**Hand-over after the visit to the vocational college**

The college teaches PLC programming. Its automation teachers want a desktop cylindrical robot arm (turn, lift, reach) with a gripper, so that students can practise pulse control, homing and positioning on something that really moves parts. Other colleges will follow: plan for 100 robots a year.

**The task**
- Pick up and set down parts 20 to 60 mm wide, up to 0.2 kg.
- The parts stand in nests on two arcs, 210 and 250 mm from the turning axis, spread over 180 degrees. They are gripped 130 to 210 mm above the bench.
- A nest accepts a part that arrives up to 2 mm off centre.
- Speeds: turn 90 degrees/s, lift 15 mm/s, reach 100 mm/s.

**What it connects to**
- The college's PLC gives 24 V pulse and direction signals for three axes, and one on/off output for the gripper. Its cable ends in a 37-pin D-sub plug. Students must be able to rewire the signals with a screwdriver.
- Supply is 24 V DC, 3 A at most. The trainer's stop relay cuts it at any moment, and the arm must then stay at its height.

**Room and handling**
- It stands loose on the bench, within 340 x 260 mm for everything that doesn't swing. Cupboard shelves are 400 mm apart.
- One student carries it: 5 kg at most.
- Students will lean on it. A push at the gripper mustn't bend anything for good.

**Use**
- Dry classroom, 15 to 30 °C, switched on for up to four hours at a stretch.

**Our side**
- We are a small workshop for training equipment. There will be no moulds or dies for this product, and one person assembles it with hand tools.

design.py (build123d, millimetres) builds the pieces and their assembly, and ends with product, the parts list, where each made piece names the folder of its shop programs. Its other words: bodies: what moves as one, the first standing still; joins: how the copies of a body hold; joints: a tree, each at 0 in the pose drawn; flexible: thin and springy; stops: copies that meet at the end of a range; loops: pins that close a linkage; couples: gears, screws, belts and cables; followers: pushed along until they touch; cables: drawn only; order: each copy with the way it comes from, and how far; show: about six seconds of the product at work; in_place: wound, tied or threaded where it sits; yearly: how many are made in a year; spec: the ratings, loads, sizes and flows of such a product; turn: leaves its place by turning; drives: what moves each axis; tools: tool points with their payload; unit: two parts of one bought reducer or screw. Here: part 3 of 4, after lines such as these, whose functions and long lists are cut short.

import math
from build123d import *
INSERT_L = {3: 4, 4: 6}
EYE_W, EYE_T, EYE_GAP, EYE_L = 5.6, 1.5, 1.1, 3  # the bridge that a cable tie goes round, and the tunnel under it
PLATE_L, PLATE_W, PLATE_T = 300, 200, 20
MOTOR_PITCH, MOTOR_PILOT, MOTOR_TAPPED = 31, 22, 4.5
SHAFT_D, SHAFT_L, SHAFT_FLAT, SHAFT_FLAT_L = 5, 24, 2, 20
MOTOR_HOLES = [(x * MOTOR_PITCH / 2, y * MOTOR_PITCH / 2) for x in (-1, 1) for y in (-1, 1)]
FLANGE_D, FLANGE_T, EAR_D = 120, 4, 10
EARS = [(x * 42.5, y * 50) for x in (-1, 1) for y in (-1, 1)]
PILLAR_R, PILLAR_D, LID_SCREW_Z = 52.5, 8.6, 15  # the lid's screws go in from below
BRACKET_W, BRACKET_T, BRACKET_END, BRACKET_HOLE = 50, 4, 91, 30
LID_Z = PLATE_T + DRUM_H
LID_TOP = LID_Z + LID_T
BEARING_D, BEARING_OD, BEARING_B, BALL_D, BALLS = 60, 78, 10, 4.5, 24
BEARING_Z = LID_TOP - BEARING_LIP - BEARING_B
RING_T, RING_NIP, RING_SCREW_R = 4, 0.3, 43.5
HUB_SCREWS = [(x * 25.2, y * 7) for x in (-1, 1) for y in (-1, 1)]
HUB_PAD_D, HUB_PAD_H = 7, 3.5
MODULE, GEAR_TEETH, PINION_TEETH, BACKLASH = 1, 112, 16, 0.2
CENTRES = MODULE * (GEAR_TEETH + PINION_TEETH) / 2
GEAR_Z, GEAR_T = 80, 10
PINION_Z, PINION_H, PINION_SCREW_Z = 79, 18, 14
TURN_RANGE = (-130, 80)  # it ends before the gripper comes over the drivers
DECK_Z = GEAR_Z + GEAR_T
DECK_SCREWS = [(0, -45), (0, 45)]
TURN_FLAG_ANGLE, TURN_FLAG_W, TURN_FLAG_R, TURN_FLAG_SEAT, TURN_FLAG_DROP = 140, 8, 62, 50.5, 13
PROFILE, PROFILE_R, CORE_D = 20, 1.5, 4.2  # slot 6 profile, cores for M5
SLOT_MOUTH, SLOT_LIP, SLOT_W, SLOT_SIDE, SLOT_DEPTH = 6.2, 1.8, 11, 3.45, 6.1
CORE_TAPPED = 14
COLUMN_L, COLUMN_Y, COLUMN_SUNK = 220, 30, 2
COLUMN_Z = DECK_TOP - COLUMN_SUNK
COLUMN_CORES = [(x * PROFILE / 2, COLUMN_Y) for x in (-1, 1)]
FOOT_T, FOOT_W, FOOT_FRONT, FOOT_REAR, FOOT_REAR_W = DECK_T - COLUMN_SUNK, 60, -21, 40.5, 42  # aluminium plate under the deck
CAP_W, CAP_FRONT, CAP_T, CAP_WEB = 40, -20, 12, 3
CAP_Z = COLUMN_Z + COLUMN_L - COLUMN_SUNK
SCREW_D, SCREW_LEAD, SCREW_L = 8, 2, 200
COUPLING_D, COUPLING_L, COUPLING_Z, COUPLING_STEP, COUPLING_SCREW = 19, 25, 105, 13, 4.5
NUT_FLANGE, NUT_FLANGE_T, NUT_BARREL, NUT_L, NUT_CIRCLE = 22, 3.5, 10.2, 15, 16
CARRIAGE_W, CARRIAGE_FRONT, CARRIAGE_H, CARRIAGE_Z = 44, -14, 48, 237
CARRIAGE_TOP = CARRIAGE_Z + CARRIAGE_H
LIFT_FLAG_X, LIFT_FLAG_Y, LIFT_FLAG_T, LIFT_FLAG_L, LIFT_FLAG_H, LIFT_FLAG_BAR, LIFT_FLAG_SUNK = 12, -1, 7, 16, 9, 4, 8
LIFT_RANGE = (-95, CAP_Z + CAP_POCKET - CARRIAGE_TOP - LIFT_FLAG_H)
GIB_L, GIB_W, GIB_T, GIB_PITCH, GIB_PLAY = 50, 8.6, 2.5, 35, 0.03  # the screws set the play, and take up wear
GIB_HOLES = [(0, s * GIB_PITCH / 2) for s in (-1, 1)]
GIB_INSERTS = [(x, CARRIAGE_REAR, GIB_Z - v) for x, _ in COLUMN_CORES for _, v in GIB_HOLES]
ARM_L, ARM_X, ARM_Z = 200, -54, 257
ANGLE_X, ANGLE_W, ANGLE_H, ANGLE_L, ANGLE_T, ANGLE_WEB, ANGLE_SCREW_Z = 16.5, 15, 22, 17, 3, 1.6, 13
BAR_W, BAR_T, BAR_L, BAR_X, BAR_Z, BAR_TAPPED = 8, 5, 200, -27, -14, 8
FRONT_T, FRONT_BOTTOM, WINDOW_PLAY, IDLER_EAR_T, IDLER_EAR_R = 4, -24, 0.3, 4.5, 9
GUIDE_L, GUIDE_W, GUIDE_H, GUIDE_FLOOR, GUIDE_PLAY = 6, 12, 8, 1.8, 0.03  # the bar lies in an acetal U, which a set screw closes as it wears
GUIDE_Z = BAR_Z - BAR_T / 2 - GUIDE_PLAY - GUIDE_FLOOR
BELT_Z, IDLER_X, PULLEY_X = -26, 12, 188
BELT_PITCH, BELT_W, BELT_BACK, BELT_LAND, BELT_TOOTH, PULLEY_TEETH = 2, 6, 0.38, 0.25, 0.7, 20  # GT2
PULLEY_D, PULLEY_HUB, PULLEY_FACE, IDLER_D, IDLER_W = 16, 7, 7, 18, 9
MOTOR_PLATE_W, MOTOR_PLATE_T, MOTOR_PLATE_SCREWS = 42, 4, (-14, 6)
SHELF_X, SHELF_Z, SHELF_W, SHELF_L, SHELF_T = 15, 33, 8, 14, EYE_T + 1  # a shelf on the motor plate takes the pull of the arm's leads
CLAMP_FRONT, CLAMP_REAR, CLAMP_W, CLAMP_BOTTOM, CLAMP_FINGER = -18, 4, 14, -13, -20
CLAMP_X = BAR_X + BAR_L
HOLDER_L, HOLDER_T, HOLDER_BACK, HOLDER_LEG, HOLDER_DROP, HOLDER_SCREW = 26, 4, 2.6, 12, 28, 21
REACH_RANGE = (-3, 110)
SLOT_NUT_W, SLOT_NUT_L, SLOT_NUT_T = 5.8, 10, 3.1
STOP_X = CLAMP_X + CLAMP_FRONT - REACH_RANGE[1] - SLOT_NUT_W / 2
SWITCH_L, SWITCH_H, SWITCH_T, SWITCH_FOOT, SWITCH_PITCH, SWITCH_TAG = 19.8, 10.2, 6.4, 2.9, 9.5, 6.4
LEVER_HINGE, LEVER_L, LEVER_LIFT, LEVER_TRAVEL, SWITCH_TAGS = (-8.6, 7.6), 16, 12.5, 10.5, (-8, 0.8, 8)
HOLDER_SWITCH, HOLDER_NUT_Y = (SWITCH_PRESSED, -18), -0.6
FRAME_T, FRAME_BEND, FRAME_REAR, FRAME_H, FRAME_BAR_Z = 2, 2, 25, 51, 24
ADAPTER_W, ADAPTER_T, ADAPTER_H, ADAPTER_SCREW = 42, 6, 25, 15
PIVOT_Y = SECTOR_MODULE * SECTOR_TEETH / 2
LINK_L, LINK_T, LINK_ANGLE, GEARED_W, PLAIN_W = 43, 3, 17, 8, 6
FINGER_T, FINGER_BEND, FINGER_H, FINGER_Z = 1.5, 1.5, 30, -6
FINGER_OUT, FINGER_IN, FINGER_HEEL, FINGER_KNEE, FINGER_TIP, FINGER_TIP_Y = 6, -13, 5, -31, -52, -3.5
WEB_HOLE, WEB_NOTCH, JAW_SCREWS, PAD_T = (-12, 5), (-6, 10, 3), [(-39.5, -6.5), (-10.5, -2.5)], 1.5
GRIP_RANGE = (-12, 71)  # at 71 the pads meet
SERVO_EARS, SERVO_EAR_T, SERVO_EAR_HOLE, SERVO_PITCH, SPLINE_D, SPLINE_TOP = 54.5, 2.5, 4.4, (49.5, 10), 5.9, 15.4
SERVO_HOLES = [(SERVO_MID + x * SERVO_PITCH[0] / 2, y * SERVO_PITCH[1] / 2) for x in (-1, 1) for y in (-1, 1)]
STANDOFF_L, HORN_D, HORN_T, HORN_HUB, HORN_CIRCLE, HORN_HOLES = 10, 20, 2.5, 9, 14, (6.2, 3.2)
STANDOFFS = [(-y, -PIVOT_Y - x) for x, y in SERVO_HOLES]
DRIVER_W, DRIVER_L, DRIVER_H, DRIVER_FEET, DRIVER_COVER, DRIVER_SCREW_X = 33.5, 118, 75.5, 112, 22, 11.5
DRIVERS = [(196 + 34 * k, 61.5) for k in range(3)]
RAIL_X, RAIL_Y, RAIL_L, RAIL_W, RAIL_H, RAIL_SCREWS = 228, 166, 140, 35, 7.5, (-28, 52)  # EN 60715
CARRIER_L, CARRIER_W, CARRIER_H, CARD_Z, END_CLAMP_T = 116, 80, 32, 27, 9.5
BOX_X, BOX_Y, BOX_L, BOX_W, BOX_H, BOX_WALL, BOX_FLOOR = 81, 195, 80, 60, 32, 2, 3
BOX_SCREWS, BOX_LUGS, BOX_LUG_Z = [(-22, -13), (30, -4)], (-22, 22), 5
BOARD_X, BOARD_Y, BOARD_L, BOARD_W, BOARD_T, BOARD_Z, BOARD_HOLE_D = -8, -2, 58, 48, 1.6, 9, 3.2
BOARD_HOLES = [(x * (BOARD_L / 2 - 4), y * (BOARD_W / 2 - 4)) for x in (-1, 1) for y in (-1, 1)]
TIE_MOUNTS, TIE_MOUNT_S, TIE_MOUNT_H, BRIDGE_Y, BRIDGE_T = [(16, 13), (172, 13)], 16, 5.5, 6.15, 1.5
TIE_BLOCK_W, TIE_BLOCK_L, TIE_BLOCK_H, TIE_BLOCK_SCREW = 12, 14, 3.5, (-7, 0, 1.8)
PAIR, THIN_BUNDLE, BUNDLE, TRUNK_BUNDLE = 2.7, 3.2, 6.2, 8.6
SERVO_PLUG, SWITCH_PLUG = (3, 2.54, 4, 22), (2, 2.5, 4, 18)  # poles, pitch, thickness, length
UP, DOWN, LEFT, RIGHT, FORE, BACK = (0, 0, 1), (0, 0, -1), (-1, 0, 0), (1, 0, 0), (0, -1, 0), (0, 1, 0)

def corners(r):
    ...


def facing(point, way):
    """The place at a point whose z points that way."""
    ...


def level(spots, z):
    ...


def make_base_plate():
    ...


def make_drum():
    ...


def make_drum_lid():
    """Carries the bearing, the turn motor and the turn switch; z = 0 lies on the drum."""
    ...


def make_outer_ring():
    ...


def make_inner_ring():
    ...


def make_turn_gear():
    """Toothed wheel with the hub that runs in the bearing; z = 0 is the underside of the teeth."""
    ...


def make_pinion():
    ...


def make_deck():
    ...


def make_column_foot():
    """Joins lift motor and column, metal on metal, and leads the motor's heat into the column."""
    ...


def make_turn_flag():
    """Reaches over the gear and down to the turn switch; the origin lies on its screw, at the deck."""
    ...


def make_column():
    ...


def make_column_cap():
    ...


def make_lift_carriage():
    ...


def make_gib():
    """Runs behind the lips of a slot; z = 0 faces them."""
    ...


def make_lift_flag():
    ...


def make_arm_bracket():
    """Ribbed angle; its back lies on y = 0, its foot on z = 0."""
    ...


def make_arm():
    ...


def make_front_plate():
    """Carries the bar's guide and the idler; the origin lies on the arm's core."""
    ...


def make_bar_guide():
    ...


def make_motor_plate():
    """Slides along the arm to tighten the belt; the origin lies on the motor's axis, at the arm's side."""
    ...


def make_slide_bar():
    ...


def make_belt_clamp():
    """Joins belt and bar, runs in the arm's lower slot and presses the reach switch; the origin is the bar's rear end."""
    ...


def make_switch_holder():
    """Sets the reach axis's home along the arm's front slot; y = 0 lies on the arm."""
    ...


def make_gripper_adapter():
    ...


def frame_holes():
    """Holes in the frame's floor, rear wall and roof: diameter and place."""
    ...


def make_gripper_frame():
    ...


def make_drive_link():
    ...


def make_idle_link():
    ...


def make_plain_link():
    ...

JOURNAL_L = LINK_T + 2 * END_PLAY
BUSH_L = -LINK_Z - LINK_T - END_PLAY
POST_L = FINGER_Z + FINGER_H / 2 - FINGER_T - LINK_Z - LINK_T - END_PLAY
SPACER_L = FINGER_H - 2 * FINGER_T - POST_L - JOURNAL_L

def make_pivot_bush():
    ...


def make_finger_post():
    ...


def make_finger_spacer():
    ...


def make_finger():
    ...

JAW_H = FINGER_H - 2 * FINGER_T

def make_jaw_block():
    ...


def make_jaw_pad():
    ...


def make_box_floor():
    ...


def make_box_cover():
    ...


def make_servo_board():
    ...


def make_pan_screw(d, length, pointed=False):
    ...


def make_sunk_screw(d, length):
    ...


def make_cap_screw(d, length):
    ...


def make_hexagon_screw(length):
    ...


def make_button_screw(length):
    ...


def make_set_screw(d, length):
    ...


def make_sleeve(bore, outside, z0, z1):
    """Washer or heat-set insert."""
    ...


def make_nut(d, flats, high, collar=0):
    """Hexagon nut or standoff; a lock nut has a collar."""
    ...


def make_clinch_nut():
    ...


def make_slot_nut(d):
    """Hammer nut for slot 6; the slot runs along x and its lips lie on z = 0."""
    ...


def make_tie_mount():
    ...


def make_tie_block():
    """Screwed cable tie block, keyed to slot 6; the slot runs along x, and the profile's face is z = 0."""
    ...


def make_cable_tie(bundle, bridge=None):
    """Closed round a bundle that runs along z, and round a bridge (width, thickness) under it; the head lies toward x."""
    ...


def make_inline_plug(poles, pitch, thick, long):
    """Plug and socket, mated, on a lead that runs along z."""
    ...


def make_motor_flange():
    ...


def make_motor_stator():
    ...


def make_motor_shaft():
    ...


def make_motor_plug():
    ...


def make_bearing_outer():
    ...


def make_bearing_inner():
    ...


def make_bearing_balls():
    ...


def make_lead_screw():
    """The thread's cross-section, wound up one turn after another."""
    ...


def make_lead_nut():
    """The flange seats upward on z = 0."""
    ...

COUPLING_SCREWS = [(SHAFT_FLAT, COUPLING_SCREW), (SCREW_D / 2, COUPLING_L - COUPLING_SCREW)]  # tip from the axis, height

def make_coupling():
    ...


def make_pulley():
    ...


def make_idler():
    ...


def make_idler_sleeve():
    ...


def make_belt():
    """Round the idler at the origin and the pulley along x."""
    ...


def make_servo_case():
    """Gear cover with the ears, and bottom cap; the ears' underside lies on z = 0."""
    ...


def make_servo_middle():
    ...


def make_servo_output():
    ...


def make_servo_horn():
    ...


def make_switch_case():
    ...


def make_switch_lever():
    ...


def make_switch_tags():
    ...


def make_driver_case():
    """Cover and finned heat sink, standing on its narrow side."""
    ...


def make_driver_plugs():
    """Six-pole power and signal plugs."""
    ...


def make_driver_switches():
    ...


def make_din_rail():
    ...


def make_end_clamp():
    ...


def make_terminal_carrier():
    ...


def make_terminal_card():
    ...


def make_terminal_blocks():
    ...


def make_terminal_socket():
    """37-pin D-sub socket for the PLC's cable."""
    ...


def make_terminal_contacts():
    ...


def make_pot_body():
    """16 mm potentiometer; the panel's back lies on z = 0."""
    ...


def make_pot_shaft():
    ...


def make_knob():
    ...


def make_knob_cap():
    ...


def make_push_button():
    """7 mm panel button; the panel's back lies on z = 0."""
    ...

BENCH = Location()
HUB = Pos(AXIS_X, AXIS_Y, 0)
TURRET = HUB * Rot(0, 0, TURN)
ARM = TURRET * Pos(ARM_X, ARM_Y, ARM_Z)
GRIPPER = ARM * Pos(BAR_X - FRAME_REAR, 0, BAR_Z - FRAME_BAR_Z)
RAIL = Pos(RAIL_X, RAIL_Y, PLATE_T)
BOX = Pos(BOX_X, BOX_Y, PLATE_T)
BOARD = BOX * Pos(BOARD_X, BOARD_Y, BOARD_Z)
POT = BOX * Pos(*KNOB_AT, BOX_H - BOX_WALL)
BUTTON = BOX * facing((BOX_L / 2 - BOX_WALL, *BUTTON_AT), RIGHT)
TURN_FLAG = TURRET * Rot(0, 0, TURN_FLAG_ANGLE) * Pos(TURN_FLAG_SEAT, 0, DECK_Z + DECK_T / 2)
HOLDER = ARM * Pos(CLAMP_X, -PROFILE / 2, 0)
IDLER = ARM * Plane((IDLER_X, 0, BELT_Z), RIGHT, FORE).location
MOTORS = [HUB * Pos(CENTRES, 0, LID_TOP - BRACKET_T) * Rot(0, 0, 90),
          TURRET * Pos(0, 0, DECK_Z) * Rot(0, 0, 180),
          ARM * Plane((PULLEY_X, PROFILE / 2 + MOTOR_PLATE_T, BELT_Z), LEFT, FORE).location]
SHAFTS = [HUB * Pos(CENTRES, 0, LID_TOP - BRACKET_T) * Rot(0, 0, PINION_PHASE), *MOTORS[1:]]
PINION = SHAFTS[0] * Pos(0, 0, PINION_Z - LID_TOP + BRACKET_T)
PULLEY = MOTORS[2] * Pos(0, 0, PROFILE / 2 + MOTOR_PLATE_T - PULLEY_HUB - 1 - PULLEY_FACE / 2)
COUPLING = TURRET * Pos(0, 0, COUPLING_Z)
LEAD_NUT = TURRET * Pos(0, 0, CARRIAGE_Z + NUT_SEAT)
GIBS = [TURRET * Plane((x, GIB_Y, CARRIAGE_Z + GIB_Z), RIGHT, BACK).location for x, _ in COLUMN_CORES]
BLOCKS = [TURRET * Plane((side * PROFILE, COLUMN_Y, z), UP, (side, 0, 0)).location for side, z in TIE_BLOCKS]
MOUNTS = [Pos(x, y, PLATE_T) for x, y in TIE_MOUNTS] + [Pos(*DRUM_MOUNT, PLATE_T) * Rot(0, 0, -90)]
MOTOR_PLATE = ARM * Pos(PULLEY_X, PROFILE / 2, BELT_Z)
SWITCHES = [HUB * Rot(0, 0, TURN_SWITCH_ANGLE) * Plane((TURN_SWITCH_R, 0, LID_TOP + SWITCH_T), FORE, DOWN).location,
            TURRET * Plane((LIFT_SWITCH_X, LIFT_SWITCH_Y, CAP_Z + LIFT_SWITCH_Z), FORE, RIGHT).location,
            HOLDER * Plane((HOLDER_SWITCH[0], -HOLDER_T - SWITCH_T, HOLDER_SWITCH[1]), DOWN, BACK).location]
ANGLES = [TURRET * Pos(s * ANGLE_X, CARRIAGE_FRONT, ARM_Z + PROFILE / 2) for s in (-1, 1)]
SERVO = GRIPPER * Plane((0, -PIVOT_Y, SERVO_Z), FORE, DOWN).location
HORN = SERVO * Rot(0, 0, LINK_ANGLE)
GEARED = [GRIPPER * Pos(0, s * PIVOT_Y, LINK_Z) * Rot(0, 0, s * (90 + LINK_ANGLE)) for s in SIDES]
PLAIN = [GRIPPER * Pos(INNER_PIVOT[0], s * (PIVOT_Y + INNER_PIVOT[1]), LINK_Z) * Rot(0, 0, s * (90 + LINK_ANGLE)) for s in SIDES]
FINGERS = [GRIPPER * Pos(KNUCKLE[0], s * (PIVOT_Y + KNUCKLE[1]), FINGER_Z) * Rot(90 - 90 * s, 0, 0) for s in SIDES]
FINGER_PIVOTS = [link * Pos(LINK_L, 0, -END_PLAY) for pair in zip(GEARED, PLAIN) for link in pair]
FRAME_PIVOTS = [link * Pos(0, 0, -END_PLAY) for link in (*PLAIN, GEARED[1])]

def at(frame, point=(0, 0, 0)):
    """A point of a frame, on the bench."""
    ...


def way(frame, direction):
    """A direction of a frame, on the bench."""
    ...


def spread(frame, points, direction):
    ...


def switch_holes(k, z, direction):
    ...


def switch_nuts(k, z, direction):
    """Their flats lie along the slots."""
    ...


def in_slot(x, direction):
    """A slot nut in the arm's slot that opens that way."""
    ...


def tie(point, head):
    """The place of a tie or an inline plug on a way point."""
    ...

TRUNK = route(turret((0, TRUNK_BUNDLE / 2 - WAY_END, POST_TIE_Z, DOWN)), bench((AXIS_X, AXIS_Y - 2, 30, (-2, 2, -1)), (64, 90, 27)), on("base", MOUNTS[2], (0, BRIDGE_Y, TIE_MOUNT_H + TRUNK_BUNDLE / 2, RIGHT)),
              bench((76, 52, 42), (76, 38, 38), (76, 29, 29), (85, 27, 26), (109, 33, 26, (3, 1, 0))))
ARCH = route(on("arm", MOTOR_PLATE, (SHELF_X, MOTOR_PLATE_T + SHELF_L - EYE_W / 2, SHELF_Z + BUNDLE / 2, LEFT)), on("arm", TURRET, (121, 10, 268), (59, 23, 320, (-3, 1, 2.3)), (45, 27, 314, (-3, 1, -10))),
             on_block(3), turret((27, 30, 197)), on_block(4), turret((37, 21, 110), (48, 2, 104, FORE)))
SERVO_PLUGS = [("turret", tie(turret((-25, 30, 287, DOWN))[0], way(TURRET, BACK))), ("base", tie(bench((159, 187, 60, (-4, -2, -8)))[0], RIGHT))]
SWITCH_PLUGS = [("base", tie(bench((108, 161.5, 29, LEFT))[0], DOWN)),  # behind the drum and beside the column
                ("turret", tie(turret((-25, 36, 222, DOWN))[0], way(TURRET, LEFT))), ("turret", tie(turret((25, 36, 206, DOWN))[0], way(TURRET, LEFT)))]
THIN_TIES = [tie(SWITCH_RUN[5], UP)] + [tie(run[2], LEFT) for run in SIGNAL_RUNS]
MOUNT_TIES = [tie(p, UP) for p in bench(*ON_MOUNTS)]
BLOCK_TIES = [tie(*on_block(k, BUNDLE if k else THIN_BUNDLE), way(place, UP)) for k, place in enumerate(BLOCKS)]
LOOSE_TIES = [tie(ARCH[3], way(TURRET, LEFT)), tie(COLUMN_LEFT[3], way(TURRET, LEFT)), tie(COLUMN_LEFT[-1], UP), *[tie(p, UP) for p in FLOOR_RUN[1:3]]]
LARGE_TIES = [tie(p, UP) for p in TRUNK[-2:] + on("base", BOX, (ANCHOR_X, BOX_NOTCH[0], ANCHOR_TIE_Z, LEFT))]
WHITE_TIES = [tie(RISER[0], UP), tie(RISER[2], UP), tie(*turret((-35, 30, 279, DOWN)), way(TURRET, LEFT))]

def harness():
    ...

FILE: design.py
if __name__ == "__main__":
    m3x6, m3x8, m3x10, m3x12, m3x14, m3x16, m3x35 = (make_pan_screw(3, length) for length in (6, 8, 10, 12, 14, 16, 35))
    plate_screw, small_screw, switch_screw, switch_nut = make_pan_screw(3.9, 13, True), make_pan_screw(2.9, 9.5, True), make_pan_screw(2, 12), make_nut(2, 4, 1.6)
    insert, sunk_m3x8, lock_nut, washer = make_sleeve(3, 4, -INSERT_L[3], 0), make_sunk_screw(3, 8), make_nut(3, 5.5, 2.4, 1.6), make_sleeve(3.2, 7, 0, 0.5)
    flange, stator, shaft, plug = make_motor_flange(), make_motor_stator(), make_motor_shaft(), make_motor_plug()
    switch, lever, tags = make_switch_case(), make_switch_lever(), make_switch_tags()
    driver, plugs, bank = make_driver_case(), make_driver_plugs(), make_driver_switches()
    finger, jaw, pad, plain, post, spacer, bush = make_finger(), make_jaw_block(), make_jaw_pad(), make_plain_link(), make_finger_post(), make_finger_spacer(), make_pivot_bush()
    bracket, clinch, standoff, m3_nut, m4_nut = make_arm_bracket(), make_clinch_nut(), make_nut(3, 5.5, STANDOFF_L), make_slot_nut(3), make_slot_nut(4)
    gib, tie_block, tie_mount, jaw_screw = make_gib(), make_tie_block(), make_tie_mount(), make_button_screw(5)
    rear_wall = FRAME_REAR - FRAME_T
    assembly = Compound(children=[
        Location() * make_base_plate(),  # Base plate-1
        HUB * Pos(0, 0, PLATE_T) * make_drum(),  # Drum-1
        *[p * plate_screw for p in spread(HUB, level(EARS, PLATE_T + FLANGE_T), UP)],  # Drum screw
        HUB * Pos(0, 0, LID_Z) * make_drum_lid(),  # Drum lid-1
        *[p * make_sunk_screw(3, 35) for p in spread(HUB, level(corners(PILLAR_R), PLATE_T + LID_SCREW_Z), DOWN)],  # Lid screw
        *[p * insert for p in spread(HUB, level(corners(RING_SCREW_R), BEARING_Z + RING_NIP) + level(corners(PILLAR_R), LID_Z), DOWN)],  # Lid insert
        HUB * Pos(0, 0, BEARING_Z) * make_bearing_outer(),  # Bearing outer race-1
        HUB * Pos(0, 0, BEARING_Z) * make_bearing_balls(),  # Bearing balls-1
        HUB * Pos(0, 0, BEARING_Z) * make_bearing_inner(),  # Bearing inner race-1
        HUB * Pos(0, 0, BEARING_Z - RING_T) * make_outer_ring(),  # Outer clamp ring-1
        *[p * m3x10 for p in spread(HUB, level(corners(RING_SCREW_R), BEARING_Z - RING_T), DOWN)],  # Ring screw
        *[p * flange for p in MOTORS],  # Motor flange
        *[p * stator for p in MOTORS],  # Motor stator
        *[p * shaft for p in SHAFTS],  # Motor shaft
        *[p * plug for p in MOTORS],  # Motor plug
        *[HUB * Pos(CENTRES + x, y, LID_TOP) * m3x8 for x, y in MOTOR_HOLES if x > 0],  # Turn motor screw
        *[HUB * Pos(CENTRES + x, y, LID_TOP) * make_hexagon_screw(8) for x, y in MOTOR_HOLES if x < 0],  # Turn motor hexagon screw
        PINION * make_pinion(),  # Pinion-1
        PINION * facing((0, SHAFT_FLAT + 0.6 + INSERT_L[3], PINION_SCREW_Z), BACK) * insert,  # Pinion insert-1
        PINION * facing((0, SHAFT_FLAT + 4, PINION_SCREW_Z), BACK) * make_set_screw(3, 4),  # Pinion set screw, nylon patch-1
        *[p * switch for p in SWITCHES],  # Home switch
        *[p * lever for p in SWITCHES],  # Switch lever
        *[p * tags for p in SWITCHES],  # Switch tags
        *[p * switch_screw for p in switch_holes(0, 0, DOWN) + switch_holes(1, SWITCH_T, UP) + switch_holes(2, 0, DOWN)],  # Switch screw
        *[p * switch_nut for p in switch_nuts(0, SWITCH_T + BRACKET_T, UP) + switch_nuts(1, -CAP_WEB, DOWN) + switch_nuts(2, SWITCH_T + HOLDER_T + HOLDER_NUT_Y, UP)],  # Switch nut

        TURRET * Pos(0, 0, GEAR_Z) * make_turn_gear(),  # Turn gear-1
        TURRET * Pos(0, 0, BEARING_Z - RING_T) * make_inner_ring(),  # Inner clamp ring-1
        *[p * make_cap_screw(3, 40) for p in spread(TURRET, level(HUB_SCREWS, BEARING_Z - RING_T - HUB_PAD_H), DOWN)],  # Hub screw, nylon patch
        *[p * m3x12 for p in spread(TURRET, level(DECK_SCREWS, GEAR_Z + 2), DOWN)],  # Deck screw
        TURRET * Pos(0, 0, DECK_Z) * make_deck(),  # Deck-1
        *[p * insert for p in spread(TURRET, level(DECK_SCREWS, DECK_Z), DOWN)],  # Deck insert
        TURRET * Pos(0, 0, DECK_Z) * make_column_foot(),  # Column foot-1
        *[p * make_button_screw(8) for p in spread(MOTORS[1], level(MOTOR_HOLES, FOOT_T), UP)],  # Lift motor screw
        TURN_FLAG * make_turn_flag(),  # Turn flag-1
        TURN_FLAG * facing((0, 0, 0), RIGHT) * insert,  # Flag insert-1
        TURN_FLAG * facing((TURN_FLAG_R - TURN_FLAG_SEAT, 0, 0), RIGHT) * m3x16,  # Flag screw-1
        TURRET * Pos(0, COLUMN_Y, COLUMN_Z) * make_column(),  # Column-1
        *[p * make_sunk_screw(5, 16) for p in spread(TURRET, level(COLUMN_CORES, DECK_Z), DOWN)],  # Column screw, nylon patch
        TURRET * Pos(0, 0, CAP_Z) * make_column_cap(),  # Column cap-1
        *[p * make_pan_screw(5, 20) for p in spread(TURRET, level(COLUMN_CORES, CAP_Z + CAP_T), UP)],  # Cap screw
        COUPLING * make_coupling(),  # Coupling-1
        *[COUPLING * facing((0, -r - 5, z), FORE) * make_set_screw(4, 5) for r, z in COUPLING_SCREWS],  # Coupling set screw, thread lock
        COUPLING * Pos(0, 0, COUPLING_STEP) * make_lead_screw(),  # Lead screw-1

        TURRET * Pos(0, 0, CARRIAGE_Z) * make_lift_carriage(),  # Lift carriage-1
        *[p * gib for p in GIBS],  # Gib
        *[p * insert for p in spread(TURRET * Pos(0, 0, CARRIAGE_Z), GIB_INSERTS, BACK)],  # Gib insert
        *[p * Pos(x, y, GIB_T) * make_sunk_screw(3, 10) for p in GIBS for x, y in GIB_HOLES],  # Gib screw, nylon patch
        LEAD_NUT * make_lead_nut(),  # Lead nut-1
        *[p * make_pan_screw(2.9, 13, True) for p in spread(LEAD_NUT, level(corners(NUT_CIRCLE / 2), -NUT_FLANGE_T), DOWN)],  # Lead nut screw
        TURRET * Pos(LIFT_FLAG_X, LIFT_FLAG_Y, CARRIAGE_TOP) * make_lift_flag(),  # Lift flag-1
        *[p * bracket for p in ANGLES],  # Arm bracket
        *[p * facing((0, 0, ANGLE_SCREW_Z), FORE) * make_sleeve(4, 5, -INSERT_L[4], 0) for p in ANGLES],  # Carriage insert
        *[p * facing((0, -ANGLE_T, ANGLE_SCREW_Z), FORE) * make_pan_screw(4, 10) for p in ANGLES],  # Bracket screw
        *[p * Pos(0, -PROFILE / 2, ANGLE_T) * make_pan_screw(5, 8) for p in ANGLES],  # Arm screw
        *[in_slot(s * ANGLE_X - ARM_X, UP) * make_slot_nut(5) for s in (-1, 1)],  # Arm nut
        ARM * make_arm(),  # Arm-1
        ARM * make_front_plate(),  # Front plate-1
        ARM * facing((-FRONT_T, 0, 0), LEFT) * make_pan_screw(5, 16),  # Front plate screw-1
        ARM * Pos(0, 0, GUIDE_Z) * make_bar_guide(),  # Bar guide-1
        ARM * facing((GUIDE_L / 2, PROFILE / 2, BAR_Z), BACK) * make_sleeve(3, 4, -3, 0),  # Guide insert-1
        ARM * facing((GUIDE_L / 2, GUIDE_W / 2 + 4, BAR_Z), BACK) * make_set_screw(3, 4),  # Guide set screw, nylon patch-1
        IDLER * make_idler(),  # Idler-1
        IDLER * make_idler_sleeve(),  # Idler sleeve-1
        IDLER * facing((0, 0, -PROFILE / 2), DOWN) * make_pan_screw(5, 25),  # Idler bolt-1
        *[IDLER * Pos(0, 0, z) * make_sleeve(5.3, 10, 0, 1) for z in (-IDLER_W / 2 - 1, IDLER_W / 2)],  # Idler washer
        IDLER * Pos(0, 0, IDLER_W / 2 + 1) * make_nut(5, 8, 4.7, 1.5),  # Idler nut-1
        MOTOR_PLATE * make_motor_plate(),  # Motor plate-1
        *[p * m3x8 for p in spread(MOTOR_PLATE, [(x, 0, z) for x, z in MOTOR_HOLES if z < 0], FORE)],  # Reach motor screw
        *[p * sunk_m3x8 for p in spread(MOTOR_PLATE, [(x, 0, z) for x, z in MOTOR_HOLES if z > 0], FORE)],  # Reach motor sunk screw
        *[p * make_sleeve(4.3, 9, 0, 0.8) for p in spread(MOTOR_PLATE, [(x, MOTOR_PLATE_T, -BELT_Z) for x in MOTOR_PLATE_SCREWS], BACK)],  # Motor plate washer
        *[p * make_cap_screw(4, 10) for p in spread(MOTOR_PLATE, [(x, MOTOR_PLATE_T + 0.8, -BELT_Z) for x in MOTOR_PLATE_SCREWS], BACK)],  # Motor plate screw
        *[in_slot(PULLEY_X + x, BACK) * m4_nut for x in MOTOR_PLATE_SCREWS],  # Motor plate nut
        PULLEY * make_pulley(),  # Pulley-1
        PULLEY * facing((0, SHAFT_FLAT + 5, PULLEY_HUB / 2), BACK) * make_set_screw(3, 5),  # Pulley set screw, thread lock-1
        IDLER * make_belt(),  # Belt-1
        in_slot(STOP_X, DOWN) * m4_nut,  # Stop nut-1
        ARM * facing((STOP_X, 0, SLOT_DEPTH - PROFILE / 2 - 6), DOWN) * make_set_screw(4, 6),  # Stop set screw-1
        HOLDER * make_switch_holder(),  # Switch holder-1
        HOLDER * facing((HOLDER_SCREW, -HOLDER_T, 0), FORE) * make_button_screw(8),  # Holder screw-1
        in_slot(CLAMP_X + HOLDER_SCREW, FORE) * m3_nut,  # Holder nut-1

        ARM * Pos(BAR_X, 0, BAR_Z) * make_slide_bar(),  # Slide bar-1
        ARM * Pos(CLAMP_X, 0, BAR_Z) * make_belt_clamp(),  # Belt clamp-1
        ARM * facing((CLAMP_X + CLAMP_REAR, 0, BAR_Z), RIGHT) * make_cap_screw(3, 10),  # Clamp screw, nylon patch-1
        ARM * Pos(BAR_X, 0, BAR_Z) * make_gripper_adapter(),  # Gripper adapter-1
        *[p * insert for p in spread(ARM, [(BAR_X, s * ADAPTER_SCREW, BAR_Z) for s in (-1, 1)], LEFT)],  # Adapter insert
        GRIPPER * make_gripper_frame(),  # Gripper frame-1
        *[p * m3x8 for p in spread(GRIPPER, [(rear_wall, s * ADAPTER_SCREW, FRAME_BAR_Z) for s in (-1, 1)], LEFT)],  # Frame screw
        GRIPPER * facing((rear_wall, 0, FRAME_BAR_Z), LEFT) * m3x8,  # Bar screw, thread lock-1
        *[p * clinch for p in spread(GRIPPER, [(x, y, FRAME_H - FRAME_T) for _, (x, y) in frame_holes()[2]], DOWN)],  # Roof nut
        GRIPPER * Pos(0, PIVOT_Y, FRAME_T) * clinch,  # Pivot clinch nut-1
        SERVO * make_servo_case(),  # Servo case-1
        SERVO * make_servo_middle(),  # Servo middle-1
        HORN * make_servo_output(),  # Servo output-1
        HORN * make_servo_horn(),  # Servo horn-1
        HORN * Pos(0, 0, SPLINE_TOP + HORN_T) * m3x6,  # Horn screw, thread lock-1

        *[HORN * Pos(s * HORN_CIRCLE / 2, 0, SPLINE_TOP + HORN_T + LINK_T) * make_button_screw(6) for s in (-1, 1)],  # Drive link screw, thread lock
        *[GRIPPER * Pos(x, y, FRAME_T) * standoff for x, y in STANDOFFS],  # Standoff
        *[p * washer for p in spread(SERVO, level(SERVO_HOLES, 0), DOWN)],  # Servo washer
        *[p * m3x8 for p in spread(SERVO, level(SERVO_HOLES, -0.5), DOWN)],  # Servo screw
        *[p * washer for p in spread(GRIPPER, level(STANDOFFS, 0), DOWN)],  # Standoff washer
        *[p * m3x6 for p in spread(GRIPPER, level(STANDOFFS, -0.5), DOWN)],  # Standoff screw
        GEARED[0] * make_drive_link(),  # Drive link-1
        GEARED[1] * make_idle_link(),  # Idle link-1
        *[p * plain for p in PLAIN],  # Plain link
        *[p * bush for p in FRAME_PIVOTS],  # Pivot bush
        *[p * Pos(0, 0, -0.5) * washer for p in FRAME_PIVOTS[:2]],  # Pivot washer
        *[p * Pos(0, 0, JOURNAL_L + BUSH_L + FRAME_T) * m3x14 for p in FRAME_PIVOTS[:2]],  # Pivot screw
        *[p * facing((0, 0, -0.5), DOWN) * lock_nut for p in FRAME_PIVOTS[:2]],  # Pivot nut
        FRAME_PIVOTS[2] * facing((0, 0, 0), DOWN) * m3x10,  # Idle pivot screw, thread lock-1
        *[p * finger for p in FINGERS],  # Finger
        *[p * post for p in FINGER_PIVOTS],  # Finger post
        *[p * Pos(0, 0, -SPACER_L) * spacer for p in FINGER_PIVOTS],  # Finger spacer
        *[p * Pos(0, 0, JOURNAL_L + POST_L + FINGER_T) * m3x35 for p in FINGER_PIVOTS],  # Finger screw
        *[p * facing((0, 0, -SPACER_L - FINGER_T), DOWN) * lock_nut for p in FINGER_PIVOTS],  # Finger nut
        *[p * jaw for p in FINGERS],  # Jaw block
        *[p * facing((x, y, s * JAW_H / 2), (0, 0, s)) * insert for p in FINGERS for s in (-1, 1) for x, y in JAW_SCREWS],  # Jaw insert
        *[p * facing((x, y, s * FINGER_H / 2), (0, 0, s)) * jaw_screw for p in FINGERS for s in (-1, 1) for x, y in JAW_SCREWS],  # Jaw screw
        *[p * Plane(((FINGER_KNEE + FINGER_TIP) / 2, FINGER_IN, 0), RIGHT, FORE).location * pad for p in FINGERS],  # Jaw pad

        *[Pos(x, y, PLATE_T) * driver for x, y in DRIVERS],  # Stepper driver
        *[Pos(x, y, PLATE_T) * plugs for x, y in DRIVERS],  # Driver plugs
        *[Pos(x, y, PLATE_T) * bank for x, y in DRIVERS],  # Driver switches
        *[Pos(x + DRIVER_SCREW_X, y + s * DRIVER_FEET / 2, PLATE_T + 3) * plate_screw for x, y in DRIVERS for s in (-1, 1)],  # Driver screw
        RAIL * make_din_rail(),  # DIN rail-1
        *[RAIL * Pos(x, 0, 1) * plate_screw for x in RAIL_SCREWS],  # Rail screw
        RAIL * make_terminal_carrier(),  # Terminal carrier-1
        RAIL * make_terminal_card(),  # Terminal card-1
        RAIL * make_terminal_blocks(),  # Terminal blocks-1
        RAIL * make_terminal_socket(),  # PLC socket-1
        RAIL * make_terminal_contacts(),  # PLC socket contacts-1
        *[RAIL * Pos(s * (CARRIER_L + END_CLAMP_T) / 2, 0, 0) * make_end_clamp() for s in (-1, 1)],  # End clamp
        BOX * make_box_floor(),  # Control box floor-1
        *[BOX * Pos(x, y, BOX_FLOOR) * plate_screw for x, y in BOX_SCREWS],  # Box screw
        BOARD * make_servo_board(),  # Servo board-1
        *[BOARD * Pos(x, y, BOARD_T) * small_screw for x, y in BOARD_HOLES],  # Board screw
        BOX * make_box_cover(),  # Control box cover-1
        *[p * small_screw for p in spread(BOX, [(x, BOX_W / 2, BOX_LUG_Z) for x in BOX_LUGS], BACK)],  # Cover screw
        POT * make_pot_body(),  # Potentiometer-1
        POT * make_pot_shaft(),  # Potentiometer shaft-1
        *[p * Pos(0, 0, BOX_WALL) * make_nut(7, 10, 2) for p in (POT, BUTTON)],  # Panel nut
        POT * Pos(0, 0, 3) * make_knob(),  # Knob-1
        POT * Pos(0, 0, 3) * make_knob_cap(),  # Knob cap-1
        BUTTON * make_push_button(),  # Push button-1
        *[p * tie_mount for p in MOUNTS],  # Tie mount
        *[p * Pos(0, 0, 3) * plate_screw for p in MOUNTS],  # Tie mount screw
        *[p * tie_block for p in BLOCKS],  # Tie block
        *[p * Pos(*TIE_BLOCK_SCREW) * make_button_screw(6) for p in BLOCKS],  # Tie block screw
        *[p * Pos(TIE_BLOCK_SCREW[0], 0, -SLOT_LIP) * m3_nut for p in BLOCKS],  # Tie block nut
        *[p * make_cable_tie(PAIR, (PAIR, BRIDGE_T)) for p in MOUNT_TIES],  # Mount tie
        tie(TRUNK[3], UP) * make_cable_tie(TRUNK_BUNDLE, (PAIR, BRIDGE_T)),  # Drum tie-1
        tie(TRUNK[0], way(TURRET, BACK)) * make_cable_tie(TRUNK_BUNDLE, (EYE_W, EYE_T)),  # Post tie-1
        BLOCK_TIES[0] * make_cable_tie(THIN_BUNDLE, (EYE_W, EYE_T)),  # Servo tie-1
        *[p * make_cable_tie(BUNDLE, (EYE_W, EYE_T)) for p in BLOCK_TIES[1:]],  # Column tie
        tie(ARCH[0], UP) * make_cable_tie(BUNDLE, (EYE_W, SHELF_T)),  # Arm tie-1
        *[p * make_cable_tie(THIN_BUNDLE) for p in THIN_TIES],  # Small cable tie
        *[p * make_cable_tie(BUNDLE) for p in LOOSE_TIES],  # Cable tie
        *[p * make_cable_tie(TRUNK_BUNDLE) for p in LARGE_TIES],  # Large cable tie
        *[p * make_cable_tie(BUNDLE) for p in WHITE_TIES],  # White cable tie
        *[p * make_inline_plug(*SERVO_PLUG) for _, p in SERVO_PLUGS],  # Servo plug
        *[p * make_inline_plug(*SWITCH_PLUG) for _, p in SWITCH_PLUGS],  # Switch plug
    ])


# ---------------------------------------------------------------- product
def made(name, material, finish, **more):
    return {name: {"folder": name.lower().replace(" ", "_"), "material": material, "finish": finish, **more}}


def bought(name, sold_as, material, finish, grams, **more):
    return {name: {"bought": sold_as, "material": material, "finish": finish, "grams": grams, **more}}


def standard(sold_as, *names, **more):
    return {name: {"bought": sold_as, **more} for name in names}


def thread(d, start, end, male=False, pitch=None):
    return {"male": male, "d": d, "pitch": pitch or {3: 0.5, 4: 0.7, 5: 0.8}[d], "from": list(start), "to": list(end)}


def copies(name, *numbers):
    """One number: that many copies. More: the first and the last."""
    first, last = numbers if len(numbers) > 1 else (1, *numbers)
    return [f"{name}-{k}" for k in range(first, last + 1)]


def put(what, frame=None, direction=None, travel=30):
    step = {"put": [what] if isinstance(what, str) else what}
    return {**step, "from": way(frame, direction), "travel": travel} if frame else step


def group(name, *steps):
    return {"group": name, "steps": list(steps)}


def joint(name, kind, on, moves, frame, axis=UP, point=(0, 0, 0), **more):
    return {"name": name, "type": kind, "on": on, "moves": moves, "at": at(frame, point), "axis": way(frame, axis), **more}


def motor(k):
    return [f"Motor {part}-{k}" for part in ("flange", "stator", "shaft")]


def home_switch(k):
    return [f"Home switch-{k}", f"Switch lever-{k}", f"Switch tags-{k}"]


def finger_parts(k):
    return [f"Finger-{k}", f"Jaw block-{k}", f"Jaw pad-{k}", *copies("Jaw insert", 4 * k - 3, 4 * k), *copies("Jaw screw", 4 * k - 3, 4 * k),
            *[copy for name in ("Finger post", "Finger spacer", "Finger screw", "Finger nut") for copy in copies(name, 2 * k - 1, 2 * k)]]


def finger_steps(k):
    frame, pair = FINGERS[k - 1], lambda name: copies(name, 2 * k - 1, 2 * k)
    both_sides = lambda name: [put(copies(name, 4 * k - 3, 4 * k - 2), frame, DOWN), put(copies(name, 4 * k - 1, 4 * k), frame, UP)]
    return [group(f"jaw {k}", put(f"Jaw block-{k}"), *both_sides("Jaw insert"), put(f"Jaw pad-{k}", frame, FORE)),
            group(f"finger {k}", put(f"Finger-{k}"), put(f"@jaw {k}", frame, LEFT, 50), *both_sides("Jaw screw")),
            put(pair("Finger post"), BENCH, UP), put(f"@finger {k}", frame, BACK, 40), put(pair("Finger spacer"), frame, FORE, 20),
            put(pair("Finger screw"), BENCH, UP, 40), put(pair("Finger nut"), BENCH, DOWN)]


GREY, BLACK, ANODISED = "#9da1a4 plastic", "#1b1b1d plastic", "black anodised"
STEPPER = "NEMA 17 stepper motor 42 x 34, D shaft 5 with a flat 20 long, 0.26 N m, 1.3 A"
DRIVER = "stepper driver DM542, 20 to 50 V, 4.2 A, inputs for 5 to 24 V"
SWITCH = "subminiature microswitch with lever, 20 x 10, 5 A, solder"
BEARING = "thin section bearing 60 x 78 x 10, radial, 11.4 kN"
LEAD_SCREW = "lead screw Tr8 x 2, 200 long, with flanged brass nut"
SERVO_UNIT = "hobby servo standard 60 g, digital, 180 deg, 2 N m, with disc horn"
IDLER_UNIT = "idler pulley GT2, 20 teeth, 6 mm belt, on ball bearings, bore 5"
TERMINAL_BOARD = "terminal board, D-sub 37 to screw terminals at 5 mm, on a DIN rail carrier"
POTENTIOMETER = "rotary potentiometer 16 mm, 10k linear, D shaft 15, M7"
KNOB = "control knob for shaft 6 mm D, 15 x 16, black with copper cap"
SLOT_NUT_ENDS = ((0, 0, 1.3), (0, 0, -SLOT_NUT_T))
INSERTS = {"Drum lid-1": copies("Lid insert", 8), "Pinion-1": ["Pinion insert-1"], "Deck-1": [*copies("Deck insert", 2), "Flag insert-1"], "Lift carriage-1": [*copies("Carriage insert", 2), *copies("Gib insert", 4)],
           "Front plate-1": ["Guide insert-1"], "Gripper adapter-1": copies("Adapter insert", 2), "Jaw block-1": copies("Jaw insert", 4), "Jaw block-2": copies("Jaw insert", 5, 8)}

product = {
    "name": "PLC training robot arm",
    "yearly": 100,
    "pieces": {
        **made("Base plate", "PP", "#f1ecee plastic"),
        **made("Drum", "PETG", GREY), **made("Drum lid", "PETG", GREY), **made("Outer clamp ring", "PETG", GREY), **made("Inner clamp ring", "PETG", GREY),
        **made("Turn gear", "PETG", GREY), **made("Pinion", "PETG", GREY), **made("Deck", "PETG", GREY), **made("Turn flag", "PETG", GREY),
        **made("Column", "aluminium 6063-T6", ANODISED, threads=[thread(5, (x, 0, z), (x, 0, z + s * CORE_TAPPED)) for x, _ in COLUMN_CORES for z, s in ((0, 1), (COLUMN_L, -1))]),
        **made("Column foot", "aluminium 6061-T6", ANODISED, threads=[thread(3, (x, y, 0), (x, y, FOOT_T)) for x, y in HUB_SCREWS]),
        **made("Gib", "acetal (POM)", BLACK), **made("Bar guide", "acetal (POM)", BLACK),
        **made("Column cap", "PETG", GREY), **made("Lift carriage", "PETG", "#3d414b plastic"), **made("Lift flag", "PETG", GREY), **made("Arm bracket", "PETG", "white plastic"),
        **made("Arm", "aluminium 6063-T6", "aluminium", threads=[thread(5, (0, 0, 0), (CORE_TAPPED, 0, 0))]),
        **made("Front plate", "PETG", BLACK), **made("Motor plate", "PETG", BLACK), **made("Belt clamp", "PETG", BLACK), **made("Switch holder", "PETG", GREY),
        **made("Slide bar", "stainless steel 304", "stainless steel", threads=[thread(3, (0, 0, 0), (BAR_TAPPED, 0, 0)), thread(3, (BAR_L, 0, 0), (BAR_L - BAR_TAPPED, 0, 0))]),
        **made("Gripper adapter", "PETG", BLACK), **made("Gripper frame", "aluminium 5052-H32", ANODISED), **made("Finger", "aluminium 5052-H32", ANODISED),
        **made("Drive link", "aluminium 6061-T6", ANODISED), **made("Idle link", "aluminium 6061-T6", ANODISED), **made("Plain link", "aluminium 6061-T6", ANODISED),
        **made("Pivot bush", "free-cutting steel 11SMnPb30", "blackened steel"), **made("Finger post", "free-cutting steel 11SMnPb30", "blackened steel"), **made("Finger spacer", "free-cutting steel 11SMnPb30", "blackened steel"),
        **made("Jaw block", "PETG", BLACK), **made("Jaw pad", "rubber", "black rubber"),
        **made("Control box floor", "PETG", BLACK), **made("Control box cover", "PETG", BLACK), **made("Servo board", "FR4", "green plastic"),

        **bought("Motor flange", STEPPER, "die-cast aluminium", "aluminium", 28, threads=[thread(3, (x, y, 0), (x, y, -MOTOR_TAPPED)) for x, y in MOTOR_HOLES]),
        **bought("Motor stator", STEPPER, "laminated steel", "black paint", 188),
        **bought("Motor shaft", STEPPER, "stainless steel 303", "ground steel", 4),
        **bought("Motor plug", "keyed plug PH 2.0, 6 poles, on the motor's lead", "pa66", "white plastic", 0.4),
        **bought("Bearing outer race", BEARING, "bearing steel", "ground steel", 49), **bought("Bearing inner race", BEARING, "bearing steel", "ground steel", 42),
        **bought("Bearing balls", BEARING, "steel balls in a brass cage", "brass", 13),
        **bought("Lead screw", LEAD_SCREW, "stainless steel 304", "stainless steel", 62, threads=[thread(SCREW_D, (0, 0, COUPLING_L - COUPLING_STEP), (0, 0, SCREW_L), True, SCREW_LEAD)]),
        **bought("Lead nut", LEAD_SCREW, "brass", "brass", 14, threads=[thread(SCREW_D, (0, 0, -NUT_FLANGE_T - 1.5), (0, 0, NUT_L - NUT_FLANGE_T - 1.5), False, SCREW_LEAD)]),
        **bought("Coupling", "rigid shaft coupling 5 to 8, 19 x 25", "aluminium 6061", "aluminium", 16, threads=[thread(4, (0, -max(r, SHAFT_D / 2), z), (0, -COUPLING_D / 2, z)) for r, z in COUPLING_SCREWS]),
        **bought("Pulley", "timing pulley GT2, 20 teeth, 6 mm belt, bore 5", "aluminium 6061", "aluminium", 6, threads=[thread(3, (0, SHAFT_D / 2, PULLEY_HUB / 2), (0, PULLEY_D / 2, PULLEY_HUB / 2))]),
        **bought("Idler", IDLER_UNIT, "aluminium 6061", "aluminium", 3.5), **bought("Idler sleeve", IDLER_UNIT, "bearing steel", "ground steel", 1.5),
        **bought("Belt", "timing belt GT2, 2 mm pitch, 6 wide, 392 cut from the roll, its ends held in the clamp", "rubber", "black rubber", 3, flexible=True),
        **bought("Servo case", SERVO_UNIT, "pa6, glass-filled", "black plastic", 26), **bought("Servo middle", SERVO_UNIT, "aluminium", "#d2282c paint", 33),
        **bought("Servo output", SERVO_UNIT, "steel", "steel", 1.5, threads=[thread(3, (0, 0, SPLINE_TOP), (0, 0, SPLINE_TOP - 5))]),
        **bought("Servo horn", SERVO_UNIT, "aluminium 6061", "aluminium", 2.4, threads=[thread(3, (s * HORN_CIRCLE / 2, 0, SPLINE_TOP), (s * HORN_CIRCLE / 2, 0, SPLINE_TOP + HORN_T)) for s in (-1, 1)]),
        **bought("Standoff", "brass pillar M3 x 10, hexagon 5.5, tapped through", "brass", "brass", 1.7, threads=[thread(3, (0, 0, z), (0, 0, STANDOFF_L / 2)) for z in (0, STANDOFF_L)]),
        **bought("Home switch", SWITCH, "pbt", "white plastic", 1.3), **bought("Switch lever", SWITCH, "stainless steel 301", "stainless steel", 0.15), **bought("Switch tags", SWITCH, "brass", "tin", 0.3),
        **bought("Stepper driver", DRIVER, "aluminium", "#17171b paint", 230), **bought("Driver plugs", DRIVER, "pa66", "#6cc55e plastic", 20), **bought("Driver switches", DRIVER, "pbt", "#2b8bd6 plastic", 1),
        **bought("DIN rail", "DIN rail EN 60715, 35 x 7.5, 140 long", "galvanised steel", "zinc steel", 46),
        **bought("End clamp", "screw end clamp for DIN rail 35", "pa66", "#b4b8ba plastic", 9),
        **bought("Terminal carrier", TERMINAL_BOARD, "pvc", "#4fb87c plastic", 50), **bought("Terminal card", TERMINAL_BOARD, "FR4", "#14803f plastic", 25),
        **bought("Terminal blocks", TERMINAL_BOARD, "pa66", "#7fcf98 plastic", 55), **bought("PLC socket", TERMINAL_BOARD, "steel", "nickel", 14), **bought("PLC socket contacts", TERMINAL_BOARD, "pbt", "black plastic", 4),
        **bought("Potentiometer", POTENTIOMETER, "zinc steel", "zinc steel", 5, threads=[thread(7, (0, 0, 0.5), (0, 0, 6), True, 0.75)]), **bought("Potentiometer shaft", POTENTIOMETER, "aluminium", "aluminium", 1.2),
        **bought("Knob", KNOB, "abs", "black plastic", 2), **bought("Knob cap", KNOB, "aluminium", "#f2ad88 paint", 0.4),
        **bought("Push button", "panel push button 7 mm, momentary, 1 A", "pbt", "black plastic", 2, threads=[thread(7, (0, 0, 0.5), (0, 0, 6), True, 0.75)]),
        **bought("Panel nut", "panel nut M7 x 0.75", "steel", "blackened steel", 0.7, threads=[thread(7, (0, 0, 0), (0, 0, 2), False, 0.75)]),
        **bought("Tie mount", "cable tie mount 16 x 16, screwed", "pa66", "white plastic", 0.9),
        **bought("Tie block", "cable tie block for profile 20, slot 6, screwed", "pa66", BLACK, 0.5),
        **{name: {"bought": "nylon cable tie, 2.5 wide", "material": "pa66", "finish": "white plastic" if name == "White cable tie" else BLACK, "grams": 0.2, "flexible": True}
           for name in ("Small cable tie", "Cable tie", "Large cable tie", "Mount tie", "Drum tie", "Post tie", "Servo tie", "Column tie", "Arm tie", "White cable tie")},
        **bought("Servo plug", "keyed servo plug and socket, 3 poles at 2.54, 3 A", "pa66", BLACK, 0.8),
        **bought("Switch plug", "keyed inline plug and socket, 2 poles at 2.5, 3 A", "pa66", BLACK, 0.5),
        **bought("Arm nut", "hammer nut for profile 20, slot 6, M5, steel", "mild steel", "zinc steel", 1.1, threads=[thread(5, *SLOT_NUT_ENDS)]),
        **bought("Motor plate nut", "hammer nut for profile 20, slot 6, M4, steel", "mild steel", "zinc steel", 1.2, threads=[thread(4, *SLOT_NUT_ENDS)]),
        **bought("Stop nut", "hammer nut for profile 20, slot 6, M4, steel", "mild steel", "zinc steel", 1.2, threads=[thread(4, *SLOT_NUT_ENDS)]),
        **bought("Tie block nut", "hammer nut for profile 20, slot 6, M3, steel", "mild steel", "zinc steel", 1.3, threads=[thread(3, *SLOT_NUT_ENDS)]),
        **bought("Holder nut", "hammer nut for profile 20, slot 6, M3, steel", "mild steel", "zinc steel", 1.3, threads=[thread(3, *SLOT_NUT_ENDS)]),
        **standard("TAPPING 3.9x13", "Drum screw", "Driver screw", "Rail screw", "Box screw", "Tie mount screw"),
        **standard("TAPPING 2.9x9.5", "Board screw", "Cover screw"), **standard("TAPPING 2.9x13", "Lead nut screw"),
        **standard("INSERT M3x4", "Lid insert", "Pinion insert", "Deck insert", "Flag insert", "Gib insert", "Adapter insert", "Jaw insert"), **standard("INSERT M3x3", "Guide insert"), **standard("INSERT M4x6", "Carriage insert"),
        **standard("ISO7045 M3x6", "Horn screw, thread lock", "Standoff screw"), **standard("ISO7045 M3x8", "Turn motor screw", "Reach motor screw", "Frame screw", "Bar screw, thread lock", "Servo screw"),
        **standard("ISO4017 M3x8", "Turn motor hexagon screw"), **standard("ISO7045 M2x12", "Switch screw"), **standard("ISO4032 M2", "Switch nut"),
        **standard("ISO7045 M3x10", "Ring screw", "Idle pivot screw, thread lock"), **standard("ISO7045 M3x12", "Deck screw"), **standard("ISO7045 M3x14", "Pivot screw"), **standard("ISO7045 M3x16", "Flag screw"),
        **standard("ISO7045 M3x35", "Finger screw"), **standard("ISO4762 M3x40", "Hub screw, nylon patch"), **standard("ISO4762 M4x10", "Motor plate screw"), **standard("ISO7045 M4x10", "Bracket screw"),
        **standard("ISO7045 M5x8", "Arm screw"), **standard("ISO7045 M5x16", "Front plate screw"), **standard("ISO7045 M5x20", "Cap screw"), **standard("ISO7045 M5x25", "Idler bolt"),
        **standard("ISO10642 M3x8", "Reach motor sunk screw"), **standard("ISO10642 M3x10", "Gib screw, nylon patch"), **standard("ISO10642 M3x35", "Lid screw"), **standard("ISO10642 M5x16", "Column screw, nylon patch"),
        **standard("ISO7380 M3x5", "Jaw screw", finish="blackened steel"), **standard("ISO7380 M3x6", "Drive link screw, thread lock", "Tie block screw", finish="blackened steel"),
        **standard("ISO7380 M3x8", "Holder screw"), **standard("ISO7380 M3x8", "Lift motor screw", finish="zinc steel"), **standard("ISO4762 M3x10", "Clamp screw, nylon patch"),
        **standard("ISO4026 M3x4", "Pinion set screw, nylon patch", "Guide set screw, nylon patch"), **standard("ISO4026 M3x5", "Pulley set screw, thread lock"), **standard("ISO4026 M4x5", "Coupling set screw, thread lock", finish="blackened steel"), **standard("ISO4026 M4x6", "Stop set screw"),
        **standard("ISO10511 M3", "Pivot nut", "Finger nut"), **standard("ISO7040 M5", "Idler nut"), **standard("ISO7089 M3", "Pivot washer", "Servo washer", "Standoff washer"),
        **standard("ISO7089 M4", "Motor plate washer"), **standard("ISO7089 M5", "Idler washer"),
        **standard("CLINCH M3", "Roof nut", "Pivot clinch nut"),
    },
    "bodies": {
        "base": ["Base plate-1"],
        "turn rotor": ["Motor shaft-1", "Pinion-1", "Pinion insert-1", "Pinion set screw, nylon patch-1"],
        "turret": ["Turn gear-1", "Bearing inner race-1", "Inner clamp ring-1", *copies("Hub screw, nylon patch", 4), *copies("Deck screw", 2), "Deck-1", *copies("Deck insert", 2), "Column foot-1",
                   "Motor flange-2", "Motor stator-2", "Motor plug-2", *copies("Lift motor screw", 4), "Turn flag-1", "Flag insert-1", "Flag screw-1", "Column-1", *copies("Column screw, nylon patch", 2),
                   "Column cap-1", *copies("Cap screw", 2), "Home switch-2", "Switch tags-2", *copies("Switch screw", 3, 4), *copies("Switch nut", 3, 4),
                   *[copy for name in ("Tie block", "Tie block screw", "Tie block nut") for copy in copies(name, len(BLOCKS))],
                   "Post tie-1", "Servo tie-1", *copies("Column tie", 4), *copies("Cable tie", 2, 3), "White cable tie-3", "Servo plug-1", *copies("Switch plug", 2, 3)],
        "lift rotor": ["Motor shaft-2", "Coupling-1", *copies("Coupling set screw, thread lock", 2), "Lead screw-1"],
        "arm": ["Lift carriage-1", "Lead nut-1", *copies("Lead nut screw", 4), "Lift flag-1", *copies("Gib", 2), *copies("Gib insert", 4), *copies("Gib screw, nylon patch", 4),
                *[copy for name in ("Arm bracket", "Carriage insert", "Bracket screw", "Arm screw", "Arm nut", "Idler washer", "Reach motor screw", "Reach motor sunk screw", "Motor plate screw", "Motor plate washer", "Motor plate nut") for copy in copies(name, 2)],
                "Arm-1", "Front plate-1", "Front plate screw-1", "Idler sleeve-1", "Idler bolt-1", "Idler nut-1", "Motor plate-1", "Motor flange-3", "Motor stator-3", "Motor plug-3", "Belt-1",
                "Stop nut-1", "Stop set screw-1", "Switch holder-1", "Holder screw-1", "Holder nut-1", "Home switch-3", "Switch tags-3", *copies("Switch screw", 5, 6), *copies("Switch nut", 5, 6),
                "Bar guide-1", "Guide insert-1", "Guide set screw, nylon patch-1", "Arm tie-1", "Cable tie-1"],
        "reach rotor": ["Motor shaft-3", "Pulley-1", "Pulley set screw, thread lock-1"],
        "idler": ["Idler-1"],
        "slide": ["Slide bar-1", "Belt clamp-1", "Clamp screw, nylon patch-1", "Gripper adapter-1", *copies("Adapter insert", 2), "Gripper frame-1", *copies("Frame screw", 2), "Bar screw, thread lock-1", *copies("Roof nut", 3), "Pivot clinch nut-1",
                  "Servo case-1", "Servo middle-1", *copies("Standoff", 4), *copies("Servo washer", 4), *copies("Servo screw", 4), *copies("Standoff washer", 4), *copies("Standoff screw", 4), *copies("Pivot bush", 3), *copies("Pivot washer", 2),
                  *copies("Pivot screw", 2), *copies("Pivot nut", 2), "Idle pivot screw, thread lock-1"],
        "drive link": ["Drive link-1", "Servo output-1", "Servo horn-1", "Horn screw, thread lock-1", *copies("Drive link screw, thread lock", 2)],
        "idle link": ["Idle link-1"], "near link": ["Plain link-1"], "far link": ["Plain link-2"], "near finger": finger_parts(1), "far finger": finger_parts(2),
        "turn lever": ["Switch lever-1"], "lift lever": ["Switch lever-2"], "reach lever": ["Switch lever-3"],
        "knob": ["Potentiometer shaft-1", "Knob-1", "Knob cap-1"],
    },
    "joins": [
        ["Lift flag-1", "Lift carriage-1", "glue"], ["Jaw pad-1", "Jaw block-1", "glue"], ["Jaw pad-2", "Jaw block-2", "glue"], ["Knob-1", "Potentiometer shaft-1", "press"],
        *[[f"Motor plug-{k}", f"Motor stator-{k}", "press"] for k in (1, 2, 3)],  # plugged in, and held by its contacts
        *[[nut, "Gripper frame-1", "press"] for nut in (*copies("Roof nut", 3), "Pivot clinch nut-1")],  # clinched: the sheet flows into a groove on the shank
        *[[clamp, "DIN rail-1", "clamp"] for clamp in copies("End clamp", 2)],
        ["Terminal blocks-1", "Terminal card-1", "solder"], ["PLC socket-1", "Terminal card-1", "solder"], ["PLC socket contacts-1", "PLC socket-1", "press"],
        *[[insert, host, "press"] for host, inserts in INSERTS.items() for insert in inserts],  # knurled, and melted in with a hot iron
    ],
    # The turn's stop keeps the gripper off the drivers, and the lift's lower stop keeps the reach motor above their plugs and wires.
    "joints": [
        joint("turn", "hinge", "base", "turret", HUB, point=(0, 0, BEARING_Z + BEARING_B / 2), range=TURN_RANGE),
        joint("turn rotor", "hinge", "base", "turn rotor", SHAFTS[0]),
        joint("lift", "slide", "turret", "arm", LEAD_NUT, range=LIFT_RANGE),
        joint("lift rotor", "hinge", "turret", "lift rotor", SHAFTS[1]),
        joint("reach", "slide", "arm", "slide", ARM, LEFT, (0, 0, BAR_Z), range=REACH_RANGE),
        joint("reach rotor", "hinge", "arm", "reach rotor", SHAFTS[2]),
        joint("idler", "hinge", "arm", "idler", IDLER),
        joint("grip", "hinge", "slide", "drive link", GEARED[0], DOWN, range=GRIP_RANGE),
        joint("idle link", "hinge", "slide", "idle link", GEARED[1]),
        joint("near link", "hinge", "slide", "near link", PLAIN[0]),
        joint("far link", "hinge", "slide", "far link", PLAIN[1]),
        joint("near finger", "hinge", "drive link", "near finger", FINGER_PIVOTS[0]),
        joint("far finger", "hinge", "idle link", "far finger", FINGER_PIVOTS[2]),
        *[joint(name, "hinge", on, name, place, DOWN, (*LEVER_HINGE, SWITCH_T / 2), range=(0, LEVER_TRAVEL))
          for name, on, place in zip(("turn lever", "lift lever", "reach lever"), ("base", "turret", "arm"), SWITCHES)],
        joint("knob", "hinge", "base", "knob", POT, range=(-150, 150), holds_by=["Potentiometer shaft-1", "Potentiometer-1"]),
    ],
    "loops": [{"between": ["near link", "near finger"], "at": at(FINGER_PIVOTS[1]), "axis": UP}, {"between": ["far link", "far finger"], "at": at(FINGER_PIVOTS[3]), "axis": UP}],
    "couples": [
        {"follows": "turn rotor", "drive": "turn", "ratio": -GEAR_TEETH / PINION_TEETH, "between": ["Pinion-1", "Turn gear-1"]},
        {"follows": "lift rotor", "drive": "lift", "ratio": -360 / SCREW_LEAD, "between": ["Lead screw-1", "Lead nut-1"], "unit": True},
        {"follows": "reach rotor", "drive": "reach", "ratio": 360 / (PULLEY_TEETH * BELT_PITCH), "between": ["Pulley-1", "Belt clamp-1"], "belt": "Belt-1"},
        {"follows": "idler", "drive": "reach rotor", "between": ["Idler-1", "Pulley-1"], "belt": "Belt-1"},
        {"follows": "idle link", "drive": "grip", "ratio": 1, "between": ["Idle link-1", "Drive link-1"]},
    ],
    # An axis seeks its home switch at 2 mm/s, and stops within 0.1 mm.
    "followers": [
        {"joint": "turn lever", "between": ["Switch lever-1", "Turn flag-1"], "toward": -1},
        {"joint": "lift lever", "between": ["Switch lever-2", "Lift flag-1"], "toward": -1},
        {"joint": "reach lever", "between": ["Switch lever-3", "Belt clamp-1"], "toward": -1},
    ],
    "stops": [
        {"joint": "lift", "at": LIFT_RANGE[0], "between": ["Lift carriage-1", "Deck-1"]}, {"joint": "lift", "at": LIFT_RANGE[1], "between": ["Lift flag-1", "Column cap-1"]},
        {"joint": "reach", "at": REACH_RANGE[0], "between": ["Belt clamp-1", "Switch holder-1"]}, {"joint": "reach", "at": REACH_RANGE[1], "between": ["Belt clamp-1", "Stop nut-1"]},
    ],
    # The steppers are rated at half their holding torque, the servo at a third of its stall torque.
    "drives": [
        {"joint": "turn", "by": ["Motor stator-1", "Motor shaft-1"], "rated": 0.8, "peak": 1.6, "speed": 90},
        {"joint": "lift", "by": ["Motor stator-2", "Motor shaft-2"], "rated": 120, "peak": 240, "speed": 15},
        {"joint": "reach", "by": ["Motor stator-3", "Motor shaft-3"], "rated": 20, "peak": 40, "speed": 100},
        {"joint": "grip", "by": ["Servo case-1", "Servo output-1"], "rated": 0.65, "peak": 1.96, "speed": 375},
    ],
    "tools": [{"on": "Jaw pad-1", "at": at(FINGERS[0], ((FINGER_KNEE + FINGER_TIP) / 2, FINGER_IN - PAD_T, 0)), "payload_kg": 0.2}],
    # 24 V, 3 A: from the PLC's supply, through its fuse and its stop relay, to the 37-pin socket and its screw terminals (2 A a pole). It feeds the three drivers (0.5 mm2, looped
    #   from plug to plug, 1.5 A in all) and, by poles of its own, the servo board (four cores with the grip signal, 0.9 A).
    #   The stop button sits at the PLC and cuts this rail; the lift screw then holds itself
    # 6.4 V, 3 A: from the step-down converter on the servo board, behind a 1.5 A fuse. It feeds the servo (rated 4.8 to 6.8 V, 2.5 A stalled, three cores with its pulse, two inline plugs).
    #   The controller reads the servo's current on a shunt, and opens the jaws again until it is under 0.9 A, the current at the servo's rated torque.
    # 5 V, 20 mA: from a regulator on that rail. It feeds the servo board's controller and the potentiometer.
    # Turn, lift and reach motors: drivers 1, 2 and 3, four cores each, set to 1.3 A and to half of that at rest. The lift motor, which is shut in, gives its 7 W to the column through the foot.
    #   Pulse, direction and their common come at 24 V from the PLC, through three terminals a driver.
    # Turn, lift and reach home switches: normally closed, a twisted pair with an inline plug each, through the terminals to the PLC's inputs.
    # Potentiometer (how far the jaws close) and push button (grips by hand): three and two cores to the servo board. There is no brake, encoder or fan.
    "cables": harness(),
